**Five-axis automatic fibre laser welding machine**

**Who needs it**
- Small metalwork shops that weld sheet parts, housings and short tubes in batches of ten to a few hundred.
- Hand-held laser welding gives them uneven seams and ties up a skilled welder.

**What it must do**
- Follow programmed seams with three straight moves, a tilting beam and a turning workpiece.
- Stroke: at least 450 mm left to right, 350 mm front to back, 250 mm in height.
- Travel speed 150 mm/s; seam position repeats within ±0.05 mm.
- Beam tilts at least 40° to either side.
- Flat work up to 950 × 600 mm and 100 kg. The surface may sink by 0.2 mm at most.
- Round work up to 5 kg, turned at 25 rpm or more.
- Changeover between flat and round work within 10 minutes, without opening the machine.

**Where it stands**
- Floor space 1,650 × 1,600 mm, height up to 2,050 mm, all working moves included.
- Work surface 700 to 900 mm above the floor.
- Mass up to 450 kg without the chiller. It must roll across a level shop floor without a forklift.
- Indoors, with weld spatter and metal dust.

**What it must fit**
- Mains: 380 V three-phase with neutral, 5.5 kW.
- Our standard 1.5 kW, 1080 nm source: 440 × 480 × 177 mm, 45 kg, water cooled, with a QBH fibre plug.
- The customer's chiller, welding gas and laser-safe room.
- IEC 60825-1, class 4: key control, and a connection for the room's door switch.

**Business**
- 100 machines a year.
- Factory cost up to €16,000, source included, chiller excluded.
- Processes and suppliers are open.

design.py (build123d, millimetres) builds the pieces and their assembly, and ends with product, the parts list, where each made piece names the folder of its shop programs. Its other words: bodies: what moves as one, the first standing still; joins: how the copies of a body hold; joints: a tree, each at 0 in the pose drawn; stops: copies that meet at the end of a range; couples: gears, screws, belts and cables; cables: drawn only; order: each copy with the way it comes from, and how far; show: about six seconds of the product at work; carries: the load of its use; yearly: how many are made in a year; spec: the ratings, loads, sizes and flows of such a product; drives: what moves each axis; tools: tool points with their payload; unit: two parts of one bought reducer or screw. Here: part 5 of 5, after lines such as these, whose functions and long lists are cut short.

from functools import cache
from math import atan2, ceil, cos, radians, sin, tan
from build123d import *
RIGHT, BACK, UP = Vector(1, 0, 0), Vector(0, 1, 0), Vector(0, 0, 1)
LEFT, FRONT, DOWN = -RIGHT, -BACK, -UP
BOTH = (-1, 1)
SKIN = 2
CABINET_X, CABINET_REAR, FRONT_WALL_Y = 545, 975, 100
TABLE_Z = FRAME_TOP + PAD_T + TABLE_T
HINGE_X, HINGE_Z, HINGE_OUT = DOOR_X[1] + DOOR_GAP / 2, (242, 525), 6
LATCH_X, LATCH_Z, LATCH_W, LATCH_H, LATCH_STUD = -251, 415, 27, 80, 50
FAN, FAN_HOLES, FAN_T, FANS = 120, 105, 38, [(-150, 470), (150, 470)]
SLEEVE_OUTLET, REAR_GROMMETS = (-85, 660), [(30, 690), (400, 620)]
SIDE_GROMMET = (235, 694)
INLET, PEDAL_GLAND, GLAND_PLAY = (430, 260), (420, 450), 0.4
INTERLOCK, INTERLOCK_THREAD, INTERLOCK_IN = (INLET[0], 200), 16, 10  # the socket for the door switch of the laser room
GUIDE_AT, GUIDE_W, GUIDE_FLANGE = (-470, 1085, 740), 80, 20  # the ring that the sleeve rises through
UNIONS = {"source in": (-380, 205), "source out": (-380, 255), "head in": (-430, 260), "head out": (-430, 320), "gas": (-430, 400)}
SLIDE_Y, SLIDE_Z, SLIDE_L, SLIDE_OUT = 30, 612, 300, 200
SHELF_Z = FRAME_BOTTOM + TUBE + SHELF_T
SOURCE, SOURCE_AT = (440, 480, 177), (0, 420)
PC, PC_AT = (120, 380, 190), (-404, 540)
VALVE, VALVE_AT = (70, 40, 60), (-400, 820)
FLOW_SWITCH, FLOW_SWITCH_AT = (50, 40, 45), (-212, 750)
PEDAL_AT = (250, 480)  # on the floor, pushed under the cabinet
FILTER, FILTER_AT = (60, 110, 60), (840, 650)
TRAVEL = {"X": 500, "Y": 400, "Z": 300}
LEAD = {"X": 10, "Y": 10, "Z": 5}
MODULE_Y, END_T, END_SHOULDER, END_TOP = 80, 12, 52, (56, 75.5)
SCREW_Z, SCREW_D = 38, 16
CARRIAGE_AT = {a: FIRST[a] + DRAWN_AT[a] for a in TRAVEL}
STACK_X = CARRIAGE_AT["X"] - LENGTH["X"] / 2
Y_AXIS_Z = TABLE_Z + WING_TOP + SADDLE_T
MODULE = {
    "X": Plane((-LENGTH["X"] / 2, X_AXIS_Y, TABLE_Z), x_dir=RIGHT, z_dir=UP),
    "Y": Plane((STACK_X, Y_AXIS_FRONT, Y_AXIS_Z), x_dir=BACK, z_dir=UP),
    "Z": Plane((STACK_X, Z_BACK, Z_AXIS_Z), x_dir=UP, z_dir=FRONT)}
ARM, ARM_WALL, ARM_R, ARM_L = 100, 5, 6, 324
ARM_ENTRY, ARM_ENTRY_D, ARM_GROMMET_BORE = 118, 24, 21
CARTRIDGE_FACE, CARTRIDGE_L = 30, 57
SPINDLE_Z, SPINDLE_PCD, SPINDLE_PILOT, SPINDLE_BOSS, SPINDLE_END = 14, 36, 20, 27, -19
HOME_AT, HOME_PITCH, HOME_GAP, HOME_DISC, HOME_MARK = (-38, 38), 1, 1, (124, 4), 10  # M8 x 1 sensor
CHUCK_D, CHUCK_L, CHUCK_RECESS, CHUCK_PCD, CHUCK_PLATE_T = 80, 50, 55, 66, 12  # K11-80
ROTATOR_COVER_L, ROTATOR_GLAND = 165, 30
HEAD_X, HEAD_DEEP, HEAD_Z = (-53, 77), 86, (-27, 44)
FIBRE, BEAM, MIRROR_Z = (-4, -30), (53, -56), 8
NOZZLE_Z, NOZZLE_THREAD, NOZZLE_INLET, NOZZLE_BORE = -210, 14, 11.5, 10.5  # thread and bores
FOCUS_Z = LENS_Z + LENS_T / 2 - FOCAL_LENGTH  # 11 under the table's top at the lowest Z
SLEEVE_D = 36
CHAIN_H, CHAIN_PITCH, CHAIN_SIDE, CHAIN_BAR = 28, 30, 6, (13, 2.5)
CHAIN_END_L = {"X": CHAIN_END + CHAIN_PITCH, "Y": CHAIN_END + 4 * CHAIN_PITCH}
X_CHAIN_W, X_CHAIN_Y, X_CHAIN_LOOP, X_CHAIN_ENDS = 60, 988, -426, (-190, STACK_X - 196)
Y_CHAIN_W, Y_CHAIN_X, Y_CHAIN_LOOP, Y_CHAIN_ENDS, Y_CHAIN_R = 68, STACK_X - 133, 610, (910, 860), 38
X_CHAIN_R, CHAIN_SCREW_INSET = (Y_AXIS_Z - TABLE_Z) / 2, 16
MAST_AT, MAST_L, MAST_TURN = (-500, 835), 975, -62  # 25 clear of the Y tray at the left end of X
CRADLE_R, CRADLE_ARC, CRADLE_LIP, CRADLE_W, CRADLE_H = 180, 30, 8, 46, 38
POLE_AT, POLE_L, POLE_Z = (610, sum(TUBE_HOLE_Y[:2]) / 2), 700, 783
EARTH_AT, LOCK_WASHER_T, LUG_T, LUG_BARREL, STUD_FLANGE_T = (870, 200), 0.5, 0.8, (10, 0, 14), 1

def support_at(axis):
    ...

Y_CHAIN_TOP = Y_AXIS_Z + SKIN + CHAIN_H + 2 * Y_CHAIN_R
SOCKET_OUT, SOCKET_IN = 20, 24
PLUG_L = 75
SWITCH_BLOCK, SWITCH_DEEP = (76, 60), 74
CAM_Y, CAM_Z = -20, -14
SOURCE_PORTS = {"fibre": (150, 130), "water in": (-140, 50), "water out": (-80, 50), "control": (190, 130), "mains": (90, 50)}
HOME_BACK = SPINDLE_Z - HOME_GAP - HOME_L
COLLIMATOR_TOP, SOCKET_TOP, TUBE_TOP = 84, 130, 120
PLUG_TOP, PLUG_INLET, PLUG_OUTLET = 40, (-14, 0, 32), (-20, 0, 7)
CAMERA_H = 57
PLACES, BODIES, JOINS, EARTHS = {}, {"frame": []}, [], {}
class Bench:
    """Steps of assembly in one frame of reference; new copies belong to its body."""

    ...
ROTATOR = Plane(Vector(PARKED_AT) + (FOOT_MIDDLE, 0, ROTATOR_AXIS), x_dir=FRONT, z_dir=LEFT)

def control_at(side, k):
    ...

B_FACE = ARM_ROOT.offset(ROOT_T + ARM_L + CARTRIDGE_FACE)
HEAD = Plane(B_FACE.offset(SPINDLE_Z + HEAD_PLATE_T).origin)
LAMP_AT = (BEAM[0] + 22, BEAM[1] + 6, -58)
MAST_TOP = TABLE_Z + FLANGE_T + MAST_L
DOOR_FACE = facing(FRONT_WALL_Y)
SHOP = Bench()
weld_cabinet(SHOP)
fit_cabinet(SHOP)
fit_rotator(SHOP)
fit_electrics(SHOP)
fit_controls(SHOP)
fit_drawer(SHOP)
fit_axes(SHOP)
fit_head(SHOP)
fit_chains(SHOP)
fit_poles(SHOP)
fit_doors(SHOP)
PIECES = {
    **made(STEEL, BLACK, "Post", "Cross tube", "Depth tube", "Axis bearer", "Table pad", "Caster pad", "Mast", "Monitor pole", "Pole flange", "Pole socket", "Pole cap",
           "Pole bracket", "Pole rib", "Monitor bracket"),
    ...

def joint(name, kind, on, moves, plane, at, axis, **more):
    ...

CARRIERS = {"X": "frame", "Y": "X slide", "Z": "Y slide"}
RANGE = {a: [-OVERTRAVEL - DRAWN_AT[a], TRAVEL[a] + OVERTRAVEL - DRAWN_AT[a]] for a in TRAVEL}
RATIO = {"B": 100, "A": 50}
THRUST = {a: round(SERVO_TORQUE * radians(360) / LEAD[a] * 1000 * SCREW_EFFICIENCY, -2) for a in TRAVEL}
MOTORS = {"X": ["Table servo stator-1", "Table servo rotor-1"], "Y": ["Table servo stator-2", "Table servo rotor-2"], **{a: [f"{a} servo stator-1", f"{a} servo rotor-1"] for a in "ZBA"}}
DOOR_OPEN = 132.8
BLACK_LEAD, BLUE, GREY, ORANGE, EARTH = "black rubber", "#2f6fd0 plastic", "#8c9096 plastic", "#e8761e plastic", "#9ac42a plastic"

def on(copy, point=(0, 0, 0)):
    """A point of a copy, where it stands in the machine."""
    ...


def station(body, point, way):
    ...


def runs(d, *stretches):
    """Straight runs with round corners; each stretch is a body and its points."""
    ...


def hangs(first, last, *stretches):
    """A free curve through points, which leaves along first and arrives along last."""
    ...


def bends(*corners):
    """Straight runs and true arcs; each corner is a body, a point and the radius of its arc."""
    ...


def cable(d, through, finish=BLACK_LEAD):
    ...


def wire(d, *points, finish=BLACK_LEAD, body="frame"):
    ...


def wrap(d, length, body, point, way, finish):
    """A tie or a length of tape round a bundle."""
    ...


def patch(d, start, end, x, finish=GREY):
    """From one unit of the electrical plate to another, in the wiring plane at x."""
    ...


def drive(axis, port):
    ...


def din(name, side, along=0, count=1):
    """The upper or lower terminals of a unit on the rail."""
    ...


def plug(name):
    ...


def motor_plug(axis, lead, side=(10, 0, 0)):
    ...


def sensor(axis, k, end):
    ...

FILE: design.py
LEADS = {"motor": 7, "encoder": 5, "sensor": 4, "brake": 4}
SLOTS = dict(zip(LEADS, ((-3.5, -3.5), (3.5, -3.5), (-3.5, 3.5), (3.5, 3.5))))  # in a grommet
CHAIN_SLOTS = dict(zip(LEADS, (4, 10.5, 15.5, 20)))  # from a chain's middle
BRAKE_CONTACTS = {"Z": 12, "B": 18}
CHAIN_GROMMET, X_GROMMET = REAR_GROMMETS
WIRING_X, TRUNK_Z, RISER_Y = 478, 385, 910
MAINS_D = 11  # 4 x 2.5 mm2


def from_drive(axis, lead):
    """Out of the drive and into the trunk; a brake's lead starts at the safety relay."""
    k, n = "AXYZB".index(axis), list(LEADS).index(lead)
    port = din("Safety relay", 1, BRAKE_CONTACTS[axis]) if lead == "brake" else drive(axis, lead)
    x, z = WIRING_X + 8 * k + 4 * n, TRUNK_Z - 8 * n
    return [port, (x, port.Y, port.Z), (x, port.Y, z)]


def to_grommet(axis, lead, grommet, rise=0):
    """Along the trunk, up the rear corner and to the grommet's inner side."""
    points, (across, up) = from_drive(axis, lead), SLOTS[lead]
    (x, _, z), y, slot = points[-1], RISER_Y + 3.5 + across, (grommet[0] + across, grommet[1] + rise + up)
    return [*points, (x, y, z), (x, y, slot[1]), (slot[0], y, slot[1])]


def x_lead(lead):
    points = to_grommet("X", lead, X_GROMMET)
    x, _, z = points[-1]
    if lead == "sensor":
        end = sensor("X", 2, 1)
        return runs(LEADS[lead], ("frame", *points, (x, 1005, z), (340, 1005, end.Z), (340, end.Y, end.Z), end))
    end = motor_plug("X", lead)
    return runs(LEADS[lead], ("frame", *points, (x, 1010, z), (end.X, 1010, end.Z), end))


X_CHAIN_Z = (TABLE_Z + SKIN + CHAIN_H / 2, Y_AXIS_Z + SKIN + CHAIN_H / 2)
Y_CHAIN_Z = (X_CHAIN_Z[1], Y_CHAIN_TOP - CHAIN_H / 2)


def x_loop(y):
    low, high = X_CHAIN_Z
    return [station("frame", (X_CHAIN_LOOP, y, low), LEFT), station("X slide", (X_CHAIN_LOOP - X_CHAIN_R, y, (low + high) / 2), UP), station("X slide", (X_CHAIN_LOOP, y, high), RIGHT)]


def y_loop(x):
    low, high = Y_CHAIN_Z
    return [station("X slide", (x, Y_CHAIN_LOOP, low), FRONT), station("Y slide", (x, Y_CHAIN_LOOP - Y_CHAIN_R, (low + high) / 2), UP), station("Y slide", (x, Y_CHAIN_LOOP, high), BACK)]


# The Z motor's leads climb the column's left side in a conduit, and go through the gusset's upper window
CONDUIT_D, CONDUIT, GUSSET_WINDOW = 20, [Vector(-162, 920, 1020), Vector(-128, 862, 1195)], Vector(-97, 855, 1236)
COLUMN_LANES = {"motor": -5, "brake": 0.8, "encoder": 5.5}


def chain_lead(axis, lead):
    """Through the X chain to the Y module, or on through the Y chain to the Z module."""
    d, n, (low, high) = LEADS[lead], list(LEADS).index(lead), X_CHAIN_Z
    points = to_grommet(axis, lead, CHAIN_GROMMET, 8 if axis == "Z" else -8)
    (x, _, z), y = points[-1], X_CHAIN_Y + CHAIN_SLOTS[lead] * (1 if axis == "Y" else -1)
    through = runs(d, ("frame", *points, (x, y + 32, z), (x, y + 32, low), (X_CHAIN_ENDS[0] + 60, y, low), (X_CHAIN_ENDS[0] - 60, y, low))) + x_loop(y)
    mouth, end = (X_CHAIN_ENDS[1] - 60, y, high), sensor(axis, 2 * (axis == "Y"), 1 if axis == "Y" else -1) if lead == "sensor" else motor_plug(axis, lead)
    if axis == "Y":
        x = STACK_X - MODULE_Y - 22 - 8 * n
        last = [(x, end.Y + 50, end.Z), (end.X, end.Y + 50, end.Z)] if lead == "sensor" else [(x, end.Y, end.Z)]
        return through + runs(d, ("X slide", mouth, (x, y, high), *last, end))
    x, top = Y_CHAIN_X + 12 - CHAIN_SLOTS[lead], Y_CHAIN_Z[1]
    through += runs(d, ("X slide", mouth, (x, y, high), (x, Y_CHAIN_ENDS[0] - 120, high))) + y_loop(x)
    if lead == "sensor":
        last = [(x, 905, top), (x, 905, 1040), (end.X, end.Y, 1040)]
    else:
        lane = COLUMN_LANES[lead]
        by, rise, y = (UP + LEFT) * 0.8 * lane, CONDUIT[1] - CONDUIT[0], end.Y + 38 + 1.3 * lane
        last = [(x, 932, top), CONDUIT[1] + rise * 0.12 + by, GUSSET_WINDOW + (30, 0, 16) + by, (end.X, y, 1330), (end.X, y, end.Z)]
    return through + runs(d, ("Y slide", (x, Y_CHAIN_ENDS[1] - 120, top), *last, end))


def to_socket(lead):
    """From the A drive to the back of the rotator's socket."""
    points, (across, up) = from_drive("A", lead), SLOTS[lead]
    (x, _, z), end = points[-1], on("Rotator socket-1", (across, up, -SOCKET_IN))
    return runs(LEADS[lead], ("frame", *points, (x, end.Y, z), (x, end.Y, end.Z), end))


def in_rotator(lead):
    """The hybrid lead's cores, from the gland to motor, encoder and home switch."""
    unit, z = Bench(ROTATOR), ROTATOR_GLAND - CARTRIDGE_FACE - ROTATOR_COVER_L
    end = on("Home sensor-1", (0, 0, HOME_BACK)) if lead == "sensor" else motor_plug("A", lead, (5, 8, 0) if lead == "motor" else (5, 0, -7))
    last = {"motor": [unit.point((0, 28, z - 3)), end + UP * 29], "encoder": [end + RIGHT * 24], "sensor": [unit.point((*HOME_AT, z))]}[lead]
    return runs(LEADS[lead], ("frame", on("Lead gland-2", (0, 0, -12)), *last, end))


# The grey sleeve leaves the rear wall, hangs in a bight, rises through its guide, lies in the mast's cradle and sags to the clamp on the head.
FIBRE_R, BIGHT_Z = 200, 130
ARCH_R = 130
OUTSIDE = CABINET_REAR + 30
BIGHT_Y = OUTSIDE + FIBRE_R + 2
CRADLE_BEND = CRADLE_R + SKIN + SLEEVE_D / 2
CROWN = Pos(*MAST_AT, MAST_TOP + 1 - CRADLE_R + CRADLE_BEND / cos(radians(CRADLE_ARC))) * Rot(Z=MAST_TURN)
SLEEVE_END = on("Fibre socket-1", (0, 0, SOCKET_TOP - COLLIMATOR_TOP))


def past_cradle(side, reach):
    """A point on the sleeve's way off the cradle's rear or front end."""
    return (CROWN * Rot(Y=side * CRADLE_ARC) * Pos(side * (CRADLE_BEND * tan(radians(CRADLE_ARC)) + reach), 0, 0)).position


SLEEVE = bends(
    ("frame", (SLEEVE_OUTLET[0], OUTSIDE, SLEEVE_OUTLET[1]), 0), ("frame", (SLEEVE_OUTLET[0], BIGHT_Y, SLEEVE_OUTLET[1]), FIBRE_R),
    ("frame", (SLEEVE_OUTLET[0], BIGHT_Y, BIGHT_Z), FIBRE_R), ("frame", (*GUIDE_AT[:2], BIGHT_Z), FIBRE_R), ("frame", Vector(GUIDE_AT) + UP * 25, FIBRE_R),
    ("frame", past_cradle(-1, 78), ARCH_R), ("frame", CROWN.position, CRADLE_BEND), ("frame", past_cradle(1, 92), FIBRE_R),
    ("Y slide", (-370, 590, 1310), ARCH_R), ("Z slide", (-150, 430, 1510), ARCH_R), ("head", SLEEVE_END + UP * 200, ARCH_R), ("head", SLEEVE_END, 0))
AT_BRANCH, AT_ARCH, AT_HEAD = [body for body, *_ in SLEEVE].index("Z slide") - 1, -3, -1
BRANCH = [(-238, 497, 1414), (-214, 478, 1376), (-243, 460, 1295), (-270, 445, 1205), (-258, 430, 1115), (-208, 420, 1060), (-175, 420, 1037)]


def shifted(stretches, by):
    return [(body, *[Vector(p) + by for p in points]) for body, *points in stretches]


def along_sleeve(slot, leaves, *after, last=DOWN):
    """From the gland through the sleeve, which it leaves at one of its stations."""
    by = Vector(slot[0], slot[1] / 2, slot[1]) * 0.7
    *inside, (body, point, way) = [station(body, Vector(point) + by, Vector(way)) for body, point, way in SLEEVE[:leaves]]
    return inside + hangs(way, last, (body, point), *after)


def in_sleeve(d, slot, inside, leaves, *after, last=DOWN):
    return runs(d, ("frame", *inside, under_sleeve(slot, CABINET_REAR)))[:-1] + along_sleeve(slot, leaves, *after, last=last)


def fibre_in_cabinet():
    """Straight out of the source for 40, then to the left, up and back in a half turn, and into the gland."""
    start, (x, z), span = source("fibre"), SLEEVE_OUTLET, 2 * FIBRE_R + 2
    rear = start.Y + 40 + FIBRE_R
    front = rear - (span**2 - (z - start.Z) ** 2) ** 0.5
    corners = [start, (start.X, rear, start.Z), (x - span, rear, start.Z), (x - span, front, z), (x, front, z), (x, CABINET_REAR, z)]
    return bends(*[("frame", corner, FIBRE_R) for corner in corners])


def under_sleeve(slot, y):
    return SLEEVE_OUTLET[0] + slot[0], y, SLEEVE_OUTLET[1] + slot[1]


def tilt_lead(lead):
    d, (across, up), rise = LEADS[lead], SLOTS[lead], 10
    entry = on("Arm tube-1", (-across, -ARM / 2, ARM_ENTRY - up))
    end = on("Home sensor-2", (0, 0, HOME_BACK)) if lead == "sensor" else motor_plug("B", lead, {"motor": (5, 8, 0), "brake": (5, -8, 0), "encoder": (5, 0, -7)}[lead])
    last = {"motor": [(entry.X, entry.Y, end.Z + 29), end + UP * 29], "brake": [entry + UP * 25, (end.X, entry.Y - 45, end.Z - 17), end + DOWN * 17],
            "encoder": [(entry.X, entry.Y, end.Z), end + BACK * 25], "sensor": [(entry.X, entry.Y, end.Z - 20), (end.X, entry.Y - 30, end.Z)]}[lead]
    branch = shifted([("Z slide", *BRANCH, (-110, 490, 1016))], Vector(across, 4 + up, across))
    outside = in_sleeve(d, (across, rise + up), to_grommet("B", lead, SLEEVE_OUTLET, rise), AT_BRANCH, *branch, ("Z slide", entry + DOWN * 25), last=UP)
    return outside + runs(d, ("Z slide", entry + DOWN * 15, *last, end))[1:]


def head_lead(d, slot, start, lane, leaves, points, last, finish=BLACK_LEAD):
    """From a port that looks along y, up to the sleeve and on to the head."""
    inside = [start, (start.X, lane, start.Z), (start.X, lane, 400), under_sleeve(slot, lane)]
    return cable(d, in_sleeve(d, slot, inside, leaves, *points, last=last), finish)


def source(port):
    x, z = SOURCE_PORTS[port]
    return on("Laser source-1", (x, SOURCE[1] / 2 + 15, z))


def computer(side, x, z):
    return on("Computer-1", (x, side * PC[1] / 2, z))


def head(*point):
    return HEAD.origin + Vector(*point)


def union(name):
    return Vector(UNIONS[name][0], CABINET_REAR - 6, UNIONS[name][1])


def earth_lead(k, name, *via, body="frame"):
    """From the earth terminals to a lug."""
    start, (near, end) = din("Terminal block", -1, 48 - 4 * k), [on(EARTHS[name], Vector(LUG_BARREL) + UP * z) for z in (16, -4)]
    x = 378 + 4 * k
    return cable(3, runs(3, ("frame", start, (x, start.Y, start.Z), *[(x, *p) if len(p) == 2 else p for p in via]), (body, near, end)), EARTH)


def contact(side, k, out=0, up=0):
    """Behind the contact block of a control."""
    return (control_at(side, k) * Pos(0, up, -48 - out)).position


def across_front(d, start, end, lane):
    """From the wiring plane round the plate's front edge to the computer's front."""
    x, y = WIRING_X + 44 + lane, 285 + 7 * lane
    return wire(d, start, (x, start.Y, start.Z), (x, y, 400), (end.X, y, 400), (end.X, y, end.Z), end)


def across_rear(d, start, end, x, y, z, finish=BLACK_LEAD):
    """From the wiring plane round the plate's rear edge to a port that looks backward."""
    return wire(d, start, (x, start.Y, start.Z), (x, start.Y, z), (x, y, z), (end.X, y, z), (end.X, y, end.Z), end, finish=finish)


def through_side(d, outside, k, *inside):
    """From the monitors or the pendant through the right wall."""
    y, z = SIDE_GROMMET[0] + 9 * (k % 3 - 1), SIDE_GROMMET[1] + 9 * (k // 3) - 4
    x = WIRING_X + 8 * k
    return wire(d, *outside, (CABINET_X + 40, y, z), (x, y, z), *[(x, y, p) if isinstance(p, int) else p for p in inside])


def down_the_pole(name, k):
    port = (-52, -100) if name == "Monitor" else (-52, -40)
    back, clear = [on(f"{name}-1", (port[0] - 12 * (k == 1), port[1], z)) for z in (0, -32)]
    x, y = POLE_AT[0] - 34, POLE_AT[1] - 6 - 7 * k
    return [back, clear, (x, y, clear.Z - 80), (x, y, 880), (CABINET_X + 40, SIDE_GROMMET[0] + 9 * (k % 3 - 1), 830)]


WATER_PORTS = [head(FIBRE[0] - 33, FIBRE[1] + y, COLLIMATOR_TOP - 8) for y in (-10, 10)]
CAMERA_PORTS = [on("Camera-1", (s * 10, 0, CAMERA_H + 12)) for s in BOTH]
GAS_PORT, HEAD_PORTS = on("Focus barrel-1", (31, -4, -66)), [head(x, -34, HEAD_Z[0] - 28) for x in (-24, -14, -4)]
VALVE_PORTS = [on("Gas valve-1", (s * 17, VALVE[1] / 2 - 6, 30)) for s in BOTH]
FLOW_PORTS = [on("Flow switch-1", (s * 13, FLOW_SWITCH[1] / 2 - 6, 28)) for s in BOTH]
QBH_PORTS = [on("Fibre plug-1", port) for port in (PLUG_INLET, PLUG_OUTLET)]
SOLENOID, PRESSURE_SWITCH, FLOW_CONTACT = on("Gas valve-1", (-17, 0, VALVE[2] + 45)), on("Gas valve-1", (18, 0, VALVE[2] + 32)), on("Flow switch-1", (0, 0, FLOW_SWITCH[2] + 20))
SWITCH_IN, SWITCH_OUT = on("Main switch-1", (15, -SWITCH_BLOCK[1] / 2, -50)), on("Main switch-1", (0, 0, -SWITCH_DEEP))
DOOR_LOOP = on("Interlock socket-1", (0, 0, -INTERLOCK_IN)), din("Safety relay", -1) + DOWN * 7
SOURCE_EARTH = din("Terminal block", 1, 40), source("mains") + LEFT * 9
DRIVE_EARTH = din("Terminal block", 1, 34), drive("B", "mains") + DOWN * 10
FILTER_PORTS = [on("Mains filter-1", (0, s * 40, FILTER[2])) for s in BOTH]
CHAIN_LANES = {"X": [X_CHAIN_Y + s * (X_CHAIN_W - CHAIN_H) / 2 for s in BOTH], "Y": [Y_CHAIN_X + s * (Y_CHAIN_W - CHAIN_H) / 2 for s in (-1, 0, 1)]}

CABLES = [
    *[cable(CHAIN_H, [station("frame", (X_CHAIN_ENDS[0] - CHAIN_END_L["X"], y, X_CHAIN_Z[0]), LEFT), *x_loop(y),
                      station("X slide", (X_CHAIN_ENDS[1] - CHAIN_END_L["X"], y, X_CHAIN_Z[1]), RIGHT)], "#202124 plastic") for y in CHAIN_LANES["X"]],
    *[cable(CHAIN_H, [station("X slide", (x, Y_CHAIN_ENDS[0] - CHAIN_END_L["Y"], Y_CHAIN_Z[0]), FRONT), *y_loop(x),
                      station("Y slide", (x, Y_CHAIN_ENDS[1] - CHAIN_END_L["Y"], Y_CHAIN_Z[1]), BACK)], "#202124 plastic") for x in CHAIN_LANES["Y"]],
    # motors, encoders, sensors and brakes
    *[cable(LEADS[lead], through) for lead in ("motor", "encoder", "sensor") for through in (x_lead(lead), chain_lead("Y", lead), to_socket(lead), in_rotator(lead))],
    *[cable(d, through, finish) for lead, d in LEADS.items() for through, finish in ((chain_lead("Z", lead), BLACK_LEAD), (tilt_lead(lead), GREY))],
    *[wire(3, sensor(a, k, 1), sensor(a, k + 1, -1), body=CARRIERS[a]) for a in TRAVEL for k in (0, 1)],
    wire(CONDUIT_D, *CONDUIT, finish="#202124 plastic", body="Y slide"),
    # the rotator's hybrid lead, long enough for its place on the table
    cable(10, hangs(RIGHT, UP, ("frame", on("Rotator plug-1", (0, 0, PLUG_L)), (675, 740, 640), (660, 810, 470), (600, 960, 380), (490, 1060, 390), (380, 1085, 500),
                                on("Lead gland-2", (0, 0, 40)))) + [station("frame", on("Lead gland-2", (0, 0, -12)), UP)]),
    # to the head: sleeve with its ties, fibre, water, gas, galvanometers, camera and lamp
    cable(SLEEVE_D, SLEEVE, "#a9abb0 plastic"),
    wrap(SLEEVE_D + 3, 6, "head", SLEEVE_END + UP * 9, DOWN, "#d9dcdf plastic"),
    wrap(SLEEVE_D + 3, 6, *SLEEVE[-3], "#d9dcdf plastic"),
    wire(24, *BRANCH[-2:], finish="#a9abb0 plastic", body="Z slide"),
    cable(8, fibre_in_cabinet() + along_sleeve((0, 0), AT_HEAD, ("head", on("Fibre plug-1", (0, 0, PLUG_TOP)))), "#e0b400 plastic"),
    head_lead(6, (-11, -7), union("head in"), 935, AT_HEAD, [("head", QBH_PORTS[0])], DOWN, GREY),
    cable(6, hangs(LEFT, RIGHT, ("head", QBH_PORTS[1], (QBH_PORTS[1] + WATER_PORTS[0]) / 2 + LEFT * 28, WATER_PORTS[0])), ORANGE),
    head_lead(6, (-11, 7), FLOW_PORTS[1], 850, AT_HEAD, [("head", SLEEVE_END + (-12, 8, 38), WATER_PORTS[1] + (-22, 0, 26), WATER_PORTS[1])], RIGHT, GREY),
    wire(6, FLOW_PORTS[0], FLOW_PORTS[0] + BACK * 60, (-300, 860, 400), (union("head out").X, 880, 420), union("head out") + FRONT * 35, union("head out"), finish=GREY),
    head_lead(6, (11, -7), VALVE_PORTS[1], 865, AT_ARCH, [("head", (5, 325, 1385), (58, 322, 1300), (70, 310, 1160), GAS_PORT + (28, 0, 30), GAS_PORT)], LEFT, GREY),
    *[head_lead(4, (4 * k - 4, -11), computer(1, 20 + 12 * k, 120), 770 + 6 * k, AT_BRANCH,
                [*shifted([("Z slide", *BRANCH)], Vector(3 * k - 3, -6, 3 * k - 3)), ("head", (-130, 385, 1030 - 5 * k), port + (-28, 18, -38), port)], UP, GREY) for k, port in enumerate(HEAD_PORTS)],
    *[head_lead(4, (12, 5 * k), computer(1, -30 + 20 * k, 150), 800 + 8 * k, AT_ARCH - 1, [("head", port + (-14, 4, 70), port)], DOWN) for k, port in enumerate(CAMERA_PORTS)],
    wire(3, head(HEAD_X[1] - 8, -8, HEAD_Z[0]), head(HEAD_X[1] - 8, -8, -44), head(LAMP_AT[0] + 5, -20, LAMP_AT[2]), head(LAMP_AT[0] + 5, LAMP_AT[1] + 7, LAMP_AT[2]), body="head"),
    # the source's own water circuit, and gas
    *[wire(16, start, (start.X, lane, start.Z), (end.X, lane, end.Z), end, finish=BLUE)
      for start, lane, end in ((union("source in"), 900, source("water in")), (union("source out"), 912, source("water out")))],
    wire(8, union("gas"), union("gas") + FRONT * 44, (-500, 905, 300), (VALVE_PORTS[0].X, 880, VALVE_PORTS[0].Z), VALVE_PORTS[0], finish=BLUE),
    # mains: phases and neutral go to the main switch, and the cord's earth core straight to the earth terminals
    wire(14, (INLET[0], CABINET_REAR + 60, INLET[1]), (INLET[0], 890, INLET[1]), (INLET[0], 890, 440), SWITCH_IN + DOWN * 90, SWITCH_IN),
    wire(4, (INLET[0], 945, INLET[1]), din("Terminal block", 1, 46) + RIGHT * 45, din("Terminal block", 1, 46), finish=EARTH),
    wire(MAINS_D, SWITCH_OUT, SWITCH_OUT + LEFT * 40, din("Breaker", 1) + (64, 0, 240), din("Breaker", 1) + RIGHT * 64, din("Breaker", 1)),
    patch(MAINS_D, din("Breaker", -1), FILTER_PORTS[1], 455, BLACK_LEAD),
    patch(MAINS_D, FILTER_PORTS[0], din("Terminal block", 1, 25), 415, BLACK_LEAD),
    patch(MAINS_D, din("Terminal block", -1, 15), din("Contactor", -1, count=2), 440, BLACK_LEAD),
    patch(MAINS_D, din("Contactor", 1, count=2), din("Contactor", -1), 434, BLACK_LEAD),
    wire(MAINS_D, din("Contactor", 1, -12), din("Contactor", 1, -12) + RIGHT * 88, (468, 915, 250), (source("mains").X, 915, source("mains").Z), source("mains")),
    patch(6, din("Contactor", 1, 12), din("Branch breaker", 1), 465, BLACK_LEAD),
    patch(6, din("Branch breaker", -1), drive("B", "mains"), 525, BLACK_LEAD),
    patch(6, din("Terminal block", 1, 15), din("Branch breaker", 1, count=2), 400, BLACK_LEAD),
    patch(6, din("Branch breaker", -1, count=2), din("Terminal block", -1, -47), 400, BLACK_LEAD),
    *[patch(6, drive(a, "mains") + DOWN * 8, drive(b, "mains") + UP * 8, WIRING_X, BLACK_LEAD) for a, b in zip("AXYZ", "XYZB")],
    *[patch(5, din("Terminal block", -1, along), din(supply, -1), x, BLACK_LEAD) for supply, along, x in (("Brake supply", -40, 452), ("Galvanometer supply", -25, 460))],
    across_front(7, din("Terminal block", -1, -10), computer(-1, -40, 40), 0),
    # earth
    earth_lead(0, "plate", (880, 200)),
    earth_lead(1, "cabinet", (900, 210)),
    earth_lead(2, "rear panel", (915, 235), (260, 915, 235)),
    earth_lead(3, "table", (851, 380)),
    earth_lead(4, "right door", (847, 215), (480, 847, 215)),
    earth_lead(5, "left door", (843, 185), (935, 185), (-480, 935, 185), (-480, 850, 215)),
    earth_lead(6, "front door", (839, 205), (320, 205), (255, 320, 205), (255, 320, 385), (255, 230, 270), body="door"),
    wire(4, SOURCE_EARTH[0], *[SOURCE_EARTH[0] + by for by in ((22, 0, 0), (22, 0, 36), (22, 71, 36))], SOURCE_EARTH[1] + BACK * 251, SOURCE_EARTH[1], finish=EARTH),
    wire(4, DRIVE_EARTH[0], *[DRIVE_EARTH[0] + by for by in ((22, 0, 0), (22, 0, 36))], *[DRIVE_EARTH[1] + by for by in ((-70, 55, -130), (-70, 55, 0), (54, 55, 0), (54, 0, 0))],
         DRIVE_EARTH[1], finish=EARTH),
    # 24 V, the stop circuit and signals
    patch(5, din("Brake supply", 1, -15), plug("supply"), 530),
    patch(5, din("Brake supply", 1, 15), din("Fuse terminal", 1), 445),
    patch(4, din("Fuse terminal", -1), din("Safety relay", 1, -18), 441),
    wire(5, DOOR_LOOP[0], (INTERLOCK[0], DOOR_LOOP[1].Y, INTERLOCK[1]), (INTERLOCK[0], DOOR_LOOP[1].Y, DOOR_LOOP[1].Z), DOOR_LOOP[1], finish=GREY),
    *[patch(3, din("Safety relay", -1, along), din("Contactor", side, 18, count), 415 + 4 * count + 8 * side)  # each contactor's coil, and its mirror contact
      for count, side, along in ((1, -1, 18), (2, -1, 14), (1, 1, 10), (2, 1, 6))],
    patch(5, din("Safety relay", 1, 6), drive("A", "torque off") + DOWN * 8, 522, ORANGE),
    *[patch(5, drive(a, "torque off") + UP * 8, drive(b, "torque off") + DOWN * 8, WIRING_X + 16, ORANGE) for a, b in zip("AXYZ", "XYZB")],
    across_front(5, din("Galvanometer supply", 1), computer(-1, -20, 60), 1),
    across_front(5, drive("A", "bus"), computer(-1, 0, 80), 2),
    *[patch(5, drive(a, "bus") + UP * 8, drive(b, "bus") + DOWN * 8, WIRING_X + 8, "#6d3fa0 plastic") for a, b in zip("AXYZ", "XYZB")],
    *[patch(4, plug(f"{a} brake"), din("Safety relay", -1, -along), x) for (a, along), x in zip(BRAKE_CONTACTS.items(), (535, 528))],
    across_front(4, din("Safety relay", -1, -6), computer(-1, -10, 100), 3),
    across_rear(6, plug("card"), computer(1, 45, 170), 388, 918, 585, GREY),
    across_rear(5, plug("laser"), source("control"), 385, 916, 400, GREY),
    *[wire(4, plug(name), (x, plug(name).Y, plug(name).Z), (x, plug(name).Y, z), (x, 922, z), (end.X + 90, 922, z), end + UP * 60, end, finish=GREY)
      for name, x, z, end in (("gas", 370, 392, SOLENOID), ("interlock", 377, 384, FLOW_CONTACT))],
    wire(4, FLOW_CONTACT + LEFT * 5, FLOW_CONTACT + (-5, 0, 60), PRESSURE_SWITCH + UP * 30, PRESSURE_SWITCH, finish=GREY),
    wire(4, plug("fans"), (360, plug("fans").Y, plug("fans").Z), (360, 925, plug("fans").Z), (250, 950, FANS[1][1]), on("Fan-2", (FAN / 2, 0, 26))),
    wire(4, on("Fan-2", (-FAN / 2, 0, 26)), on("Fan-1", (FAN / 2, 0, 26))),
    wire(5, computer(1, 10, 100), (PC_AT[0] + 10, 760, SHELF_Z + 100), (-320, 760, 380), (-320, 872, 380), (source("control").X - 7, 872, 380), (source("control").X - 7, 872, source("control").Z), source("control") + LEFT * 7, finish=GREY),
    # the pedal's lead comes down through the floor; its loop lets the pedal stand 250 in front of the cabinet
    wire(5, on("Pedal-1", (0, 50, 30)), on("Pedal-1", (0, 80, 30)), on("Pedal-1", (0, 140, 3)), (PEDAL_AT[0], 830, 3), (PEDAL_GLAND[0] - 40, 830, 3), (*PEDAL_GLAND, 3), (*PEDAL_GLAND, 190),
         (505, PEDAL_GLAND[1], 230), (505, PEDAL_GLAND[1], 410), (505, plug("pedal").Y, 410), (505, plug("pedal").Y, plug("pedal").Z), plug("pedal")),
    cable(4, runs(4, ("drawer", *[on("Keyboard-1", (-150, y, z)) for y, z in ((67.5, 8), (85, 8), (85, 45), (260, 45))]),
                  ("frame", (-165, 470, 610), (-165, 470, 430), (PC_AT[0] + 50, 470, 430), (PC_AT[0] + 50, PC_AT[1] + 30, 430), on("Computer-1", (50, 30, PC[2]))))),
    *[wire(3, contact(side, k, 0, 5), contact(side, k, 14, 5), contact(side, k + 1, 14, -5), contact(side, k + 1, 0, -5), finish=GREY) for side, count in ((-1, 3), (1, 2)) for k in range(count)],
    *[wire(2, *[contact(side, n, out, -8) for n, out in ((k, 0), (k, 20 + 3 * k), (count, 20 + 3 * k), (count, 0))], finish=BLUE)
      for side, count in ((-1, 3), (1, 2)) for k in range(count)],
    *[wire(d, contact(side, k), contact(side, k, 28), (contact(side, k).X, 190 + lane, z), (contact(side, k).X, 330 - lane, z), (x, 330 - lane, z), (x, end.Y, z), (x, end.Y, end.Z), end, finish=GREY)
      for d, side, k, lane, x, z, end in ((6, -1, 3, 0, 500, 690, plug("left buttons")), (6, 1, 2, 8, 508, 698, plug("right buttons")), (5, 1, 3, 16, 538, 682, din("Safety relay", 1, -12)),
                                          (4, -1, 0, 22, 492, 706, din("Safety relay", 1, -6)), (4, -1, 1, 28, 516, 712, din("Safety relay", 1)))],
    # monitors and pendant; the camera monitor's one cable brings video and 12 V
    *[through_side(5, down_the_pole(name, k), k, 390 - 6 * k, (end.X, SIDE_GROMMET[0] + 9 * (k % 3 - 1), 390 - 6 * k), (end.X, 300, end.Z), end)
      for k, name, end in ((0, "Monitor", computer(-1, 20, 130)), (2, "Camera monitor", computer(-1, 40, 110)))],
    through_side(6, down_the_pole("Monitor", 1), 1, 230, (WIRING_X + 8, din("Terminal block", -1, 5).Y, 230), din("Terminal block", -1, 5) + RIGHT * 60, din("Terminal block", -1, 5)),

    through_side(5, [on("Pendant-1", (0, -69, 22)), on("Pendant-1", (0, -150, 30)), (CABINET_X + 40, 130, 470), (CABINET_X + 40, SIDE_GROMMET[0] - 9, 560)], 3,
                 300, (WIRING_X + 24, din("Safety relay", -1).Y, 300), din("Safety relay", -1) + RIGHT * 50, din("Safety relay", -1)),
]

product = {
    "name": "5-axis automatic fibre laser welding machine",
    "yearly": 100,
    "pieces": PIECES,
    "bodies": BODIES,
    "joins": JOINS,
    "joints": [
        # from buffer to buffer; the controller works within the travels of 500, 400 and 300
        *[joint(a, "slide", CARRIERS[a], f"{a} slide", MODULE[a], (CARRIAGE_AT[a], 0, SCREW_Z), RIGHT, range=RANGE[a]) for a in TRAVEL],
        joint("B", "hinge", "Z slide", "head", B_FACE, (0, 0, 0), UP, range=[-45, 45]),
        joint("A", "hinge", "frame", "chuck", ROTATOR, (0, 0, 0), UP, range=[-360, 360]),
        *[joint(f"{a} screw", "hinge", CARRIERS[a], f"{a} screw", MODULE[a], (support_at(a), 0, SCREW_Z), RIGHT) for a in TRAVEL],
        joint("B rotor", "hinge", "Z slide", "B rotor", B_FACE, (0, 0, -CARTRIDGE_L), UP),
        joint("A rotor", "hinge", "frame", "A rotor", ROTATOR, (0, 0, -CARTRIDGE_L), UP),
        joint("drawer", "slide", "frame", "drawer", Plane.XY, (0, SLIDE_Y, SLIDE_Z), FRONT, range=[0, SLIDE_OUT], holds_by=["Slide runner-1", "Slide channel-1"]),
        joint("door", "hinge", "frame", "door", DOOR_FACE, (HINGE_X, sum(HINGE_Z) / 2, HINGE_OUT), BACK, range=[0, DOOR_OPEN], after={"latch": 90}, holds_by="hand"),
        joint("latch", "hinge", "door", "latch", DOOR_FACE, (LATCH_X, LATCH_Z + CAM_Y, 0), UP, range=[0, 90], holds_by=["Latch cam-1", "Door latch-1"]),
    ],
    "stops": [
        *[{"joint": a, "at": at, "between": [f"Carriage-{k + 1}", f"Buffer-{2 * k + n}"]} for k, a in enumerate(TRAVEL) for n, at in zip((2, 1), RANGE[a])],
        *[{"joint": "drawer", "at": at, "between": ["Slide runner-1", "Slide channel-1"]} for at in (0, SLIDE_OUT)],
        {"joint": "door", "at": 0, "between": ["Front door-1", "Door stop-1"]},
        {"joint": "door", "at": DOOR_OPEN, "between": ["Front door-1", "Cheek-2"]},
        *[{"joint": "latch", "at": at, "between": ["Latch cam-1", "Door latch-1"]} for at in (0, 90)],
    ],
    "couples": [
        *[{"follows": f"{a} screw", "drive": a, "ratio": -360 / LEAD[a], "between": [f"{a} ball screw-1", f"{a} ball nut-1"], "unit": True} for a in TRAVEL],
        *[{"follows": f"{a} rotor", "drive": a, "ratio": -RATIO[a], "between": [f"{a} wave generator-1", f"{a} flexspline-1"], "unit": True} for a in RATIO],
    ],
    "drives": [
        *[{"joint": a, "by": MOTORS[a], "rated": THRUST[a], "peak": 3 * THRUST[a], "speed": 150, "brake": a == "Z"} for a in TRAVEL],
        # the gear sets' ratings, to which the drives limit their motors
        {"joint": "B", "by": MOTORS["B"], "rated": 24, "peak": 54, "speed": 90, "brake": True},
        {"joint": "A", "by": MOTORS["A"], "rated": 16, "peak": 34, "speed": 180, "brake": False},
    ],
    "tools": [
        {"on": "Nozzle-1", "at": Bench(HEAD).point((*BEAM, NOZZLE_Z)), "payload_kg": 1},
        {"on": "Chuck-1", "at": Bench(ROTATOR).point((0, 0, SPINDLE_Z + CHUCK_PLATE_T + CHUCK_L + 14)), "payload_kg": 5},
    ],
    # Supply rails
    #   380 V three-phase and neutral, 20 A, all in 2.5 mm2: gland, four-pole main switch and breaker, filter and terminals; through both
    #   contactors to the laser source (4.5 kW).
    #   220 V, phase to neutral, 10 A each and on different phases: one branch breaker behind the contactors for the five servo drives (2.8 A,
    #   9 A peak at each motor), and one ahead of them for computer, monitor and both supplies.
    #   24 V, 10 A, from the brake supply: through the 2 A fuse terminal, whose lower level passes 0 V, key switch, safety relay and contactor
    #   coils (0.6 A); through the I/O board's 3 A fuse brakes, gas valve, fans and buttons (1.3 A).
    #   +-15 V, 3 A, from the galvanometer supply: the galvanometer driver in the computer. 12 V, 2 A, from the computer: camera, its monitor and the lamp.
    #   Earth: the cord's earth core goes past the switch to the earth terminals; from them a lead of its own to plate, cabinet, table, rear panel and
    #   each door, and past the contactors, in 2.5 mm2, to the source and to the drives, whose looped mains leads take it on from one to the next.
    #   Computer and supplies have an earth core in their mains leads, and the axes in their motor cables.
    # Loads
    #   X, Y, Z, B and A motors and their encoders: one drive each, by a shielded 4 x 0.5 mm2 motor cable and a shielded encoder cable, all chain
    #   cables for a bend of 5 d (R35 at most). X straight from the rear wall, Y through the X chain, Z through both chains, B through the sleeve and
    #   the arm, A through the socket in the right wall and one hybrid lead.
    #   Z and B brakes (0.3 A): outputs of the I/O board, each through a contact of the safety relay and a two-core lead of its own.
    #   Limit and home switches: on their axis' drive, which feeds them; one five-core cable for each axis.
    #   Stop button and the pendant's stop: two channels to the safety relay. Its six contacts are one for each contactor, one for each channel of the
    #   safe torque off, which is looped through all five drives, and one for each brake. The contactors' mirror contacts lie in its feedback loop.
    #   Remote interlock (IEC 60825-1, class 4): both stop channels also run through the socket in the rear wall, pins 1-2 and 3-4, to the door switch
    #   of the laser room. An open door or an empty socket takes the mains off the source until the relay is reset.
    #   The key switch lies in the relay's supply, and the yellow button resets it. The handwheel's cores run on from the relay to the motion card.
    #   Key switch, buttons and pedal: inputs of the I/O board. Gas valve, laser enable and both fans: its outputs. The board hangs on the motion card.
    #   Gas pressure switch and the head's flow and temperature switch: in series on the board's interlock plug. Each is read, and the laser's enable
    #   is fed through both, so that it drops whatever the computer does.
    # Water: two circuits from the chiller, one through the source, and one through fibre plug, collimator and flow switch.
    # Gas: union, regulator and valve, sleeve, focus barrel.
    "cables": CABLES,
    # Each weldment is painted after its last weld, with threads and earth seats masked
    "order": SHOP.steps,
    "carries": [{"on": ["Table-1"], "newtons": 1000}],
    "show": [
        {"move": {"X": -130, "Y": -130, "Z": 150}, "seconds": 1},
        {"move": {"Z": TABLE_Z + 2 - HEAD.origin.Z - FOCUS_Z}, "seconds": 1},
        {"move": {"X": 130}, "seconds": 1.8, "steady": True},
        {"move": {"Y": 0, "B": 45, "A": 180}, "seconds": 1},
        {"move": {"X": 0, "B": -45, "A": 360}, "seconds": 1.1, "steady": True},
        {"move": {"Z": 0, "B": 0}, "seconds": 0.6},
    ],
    "spec": {"grams": 400000, "volts": 380, "watts": 5500},
}
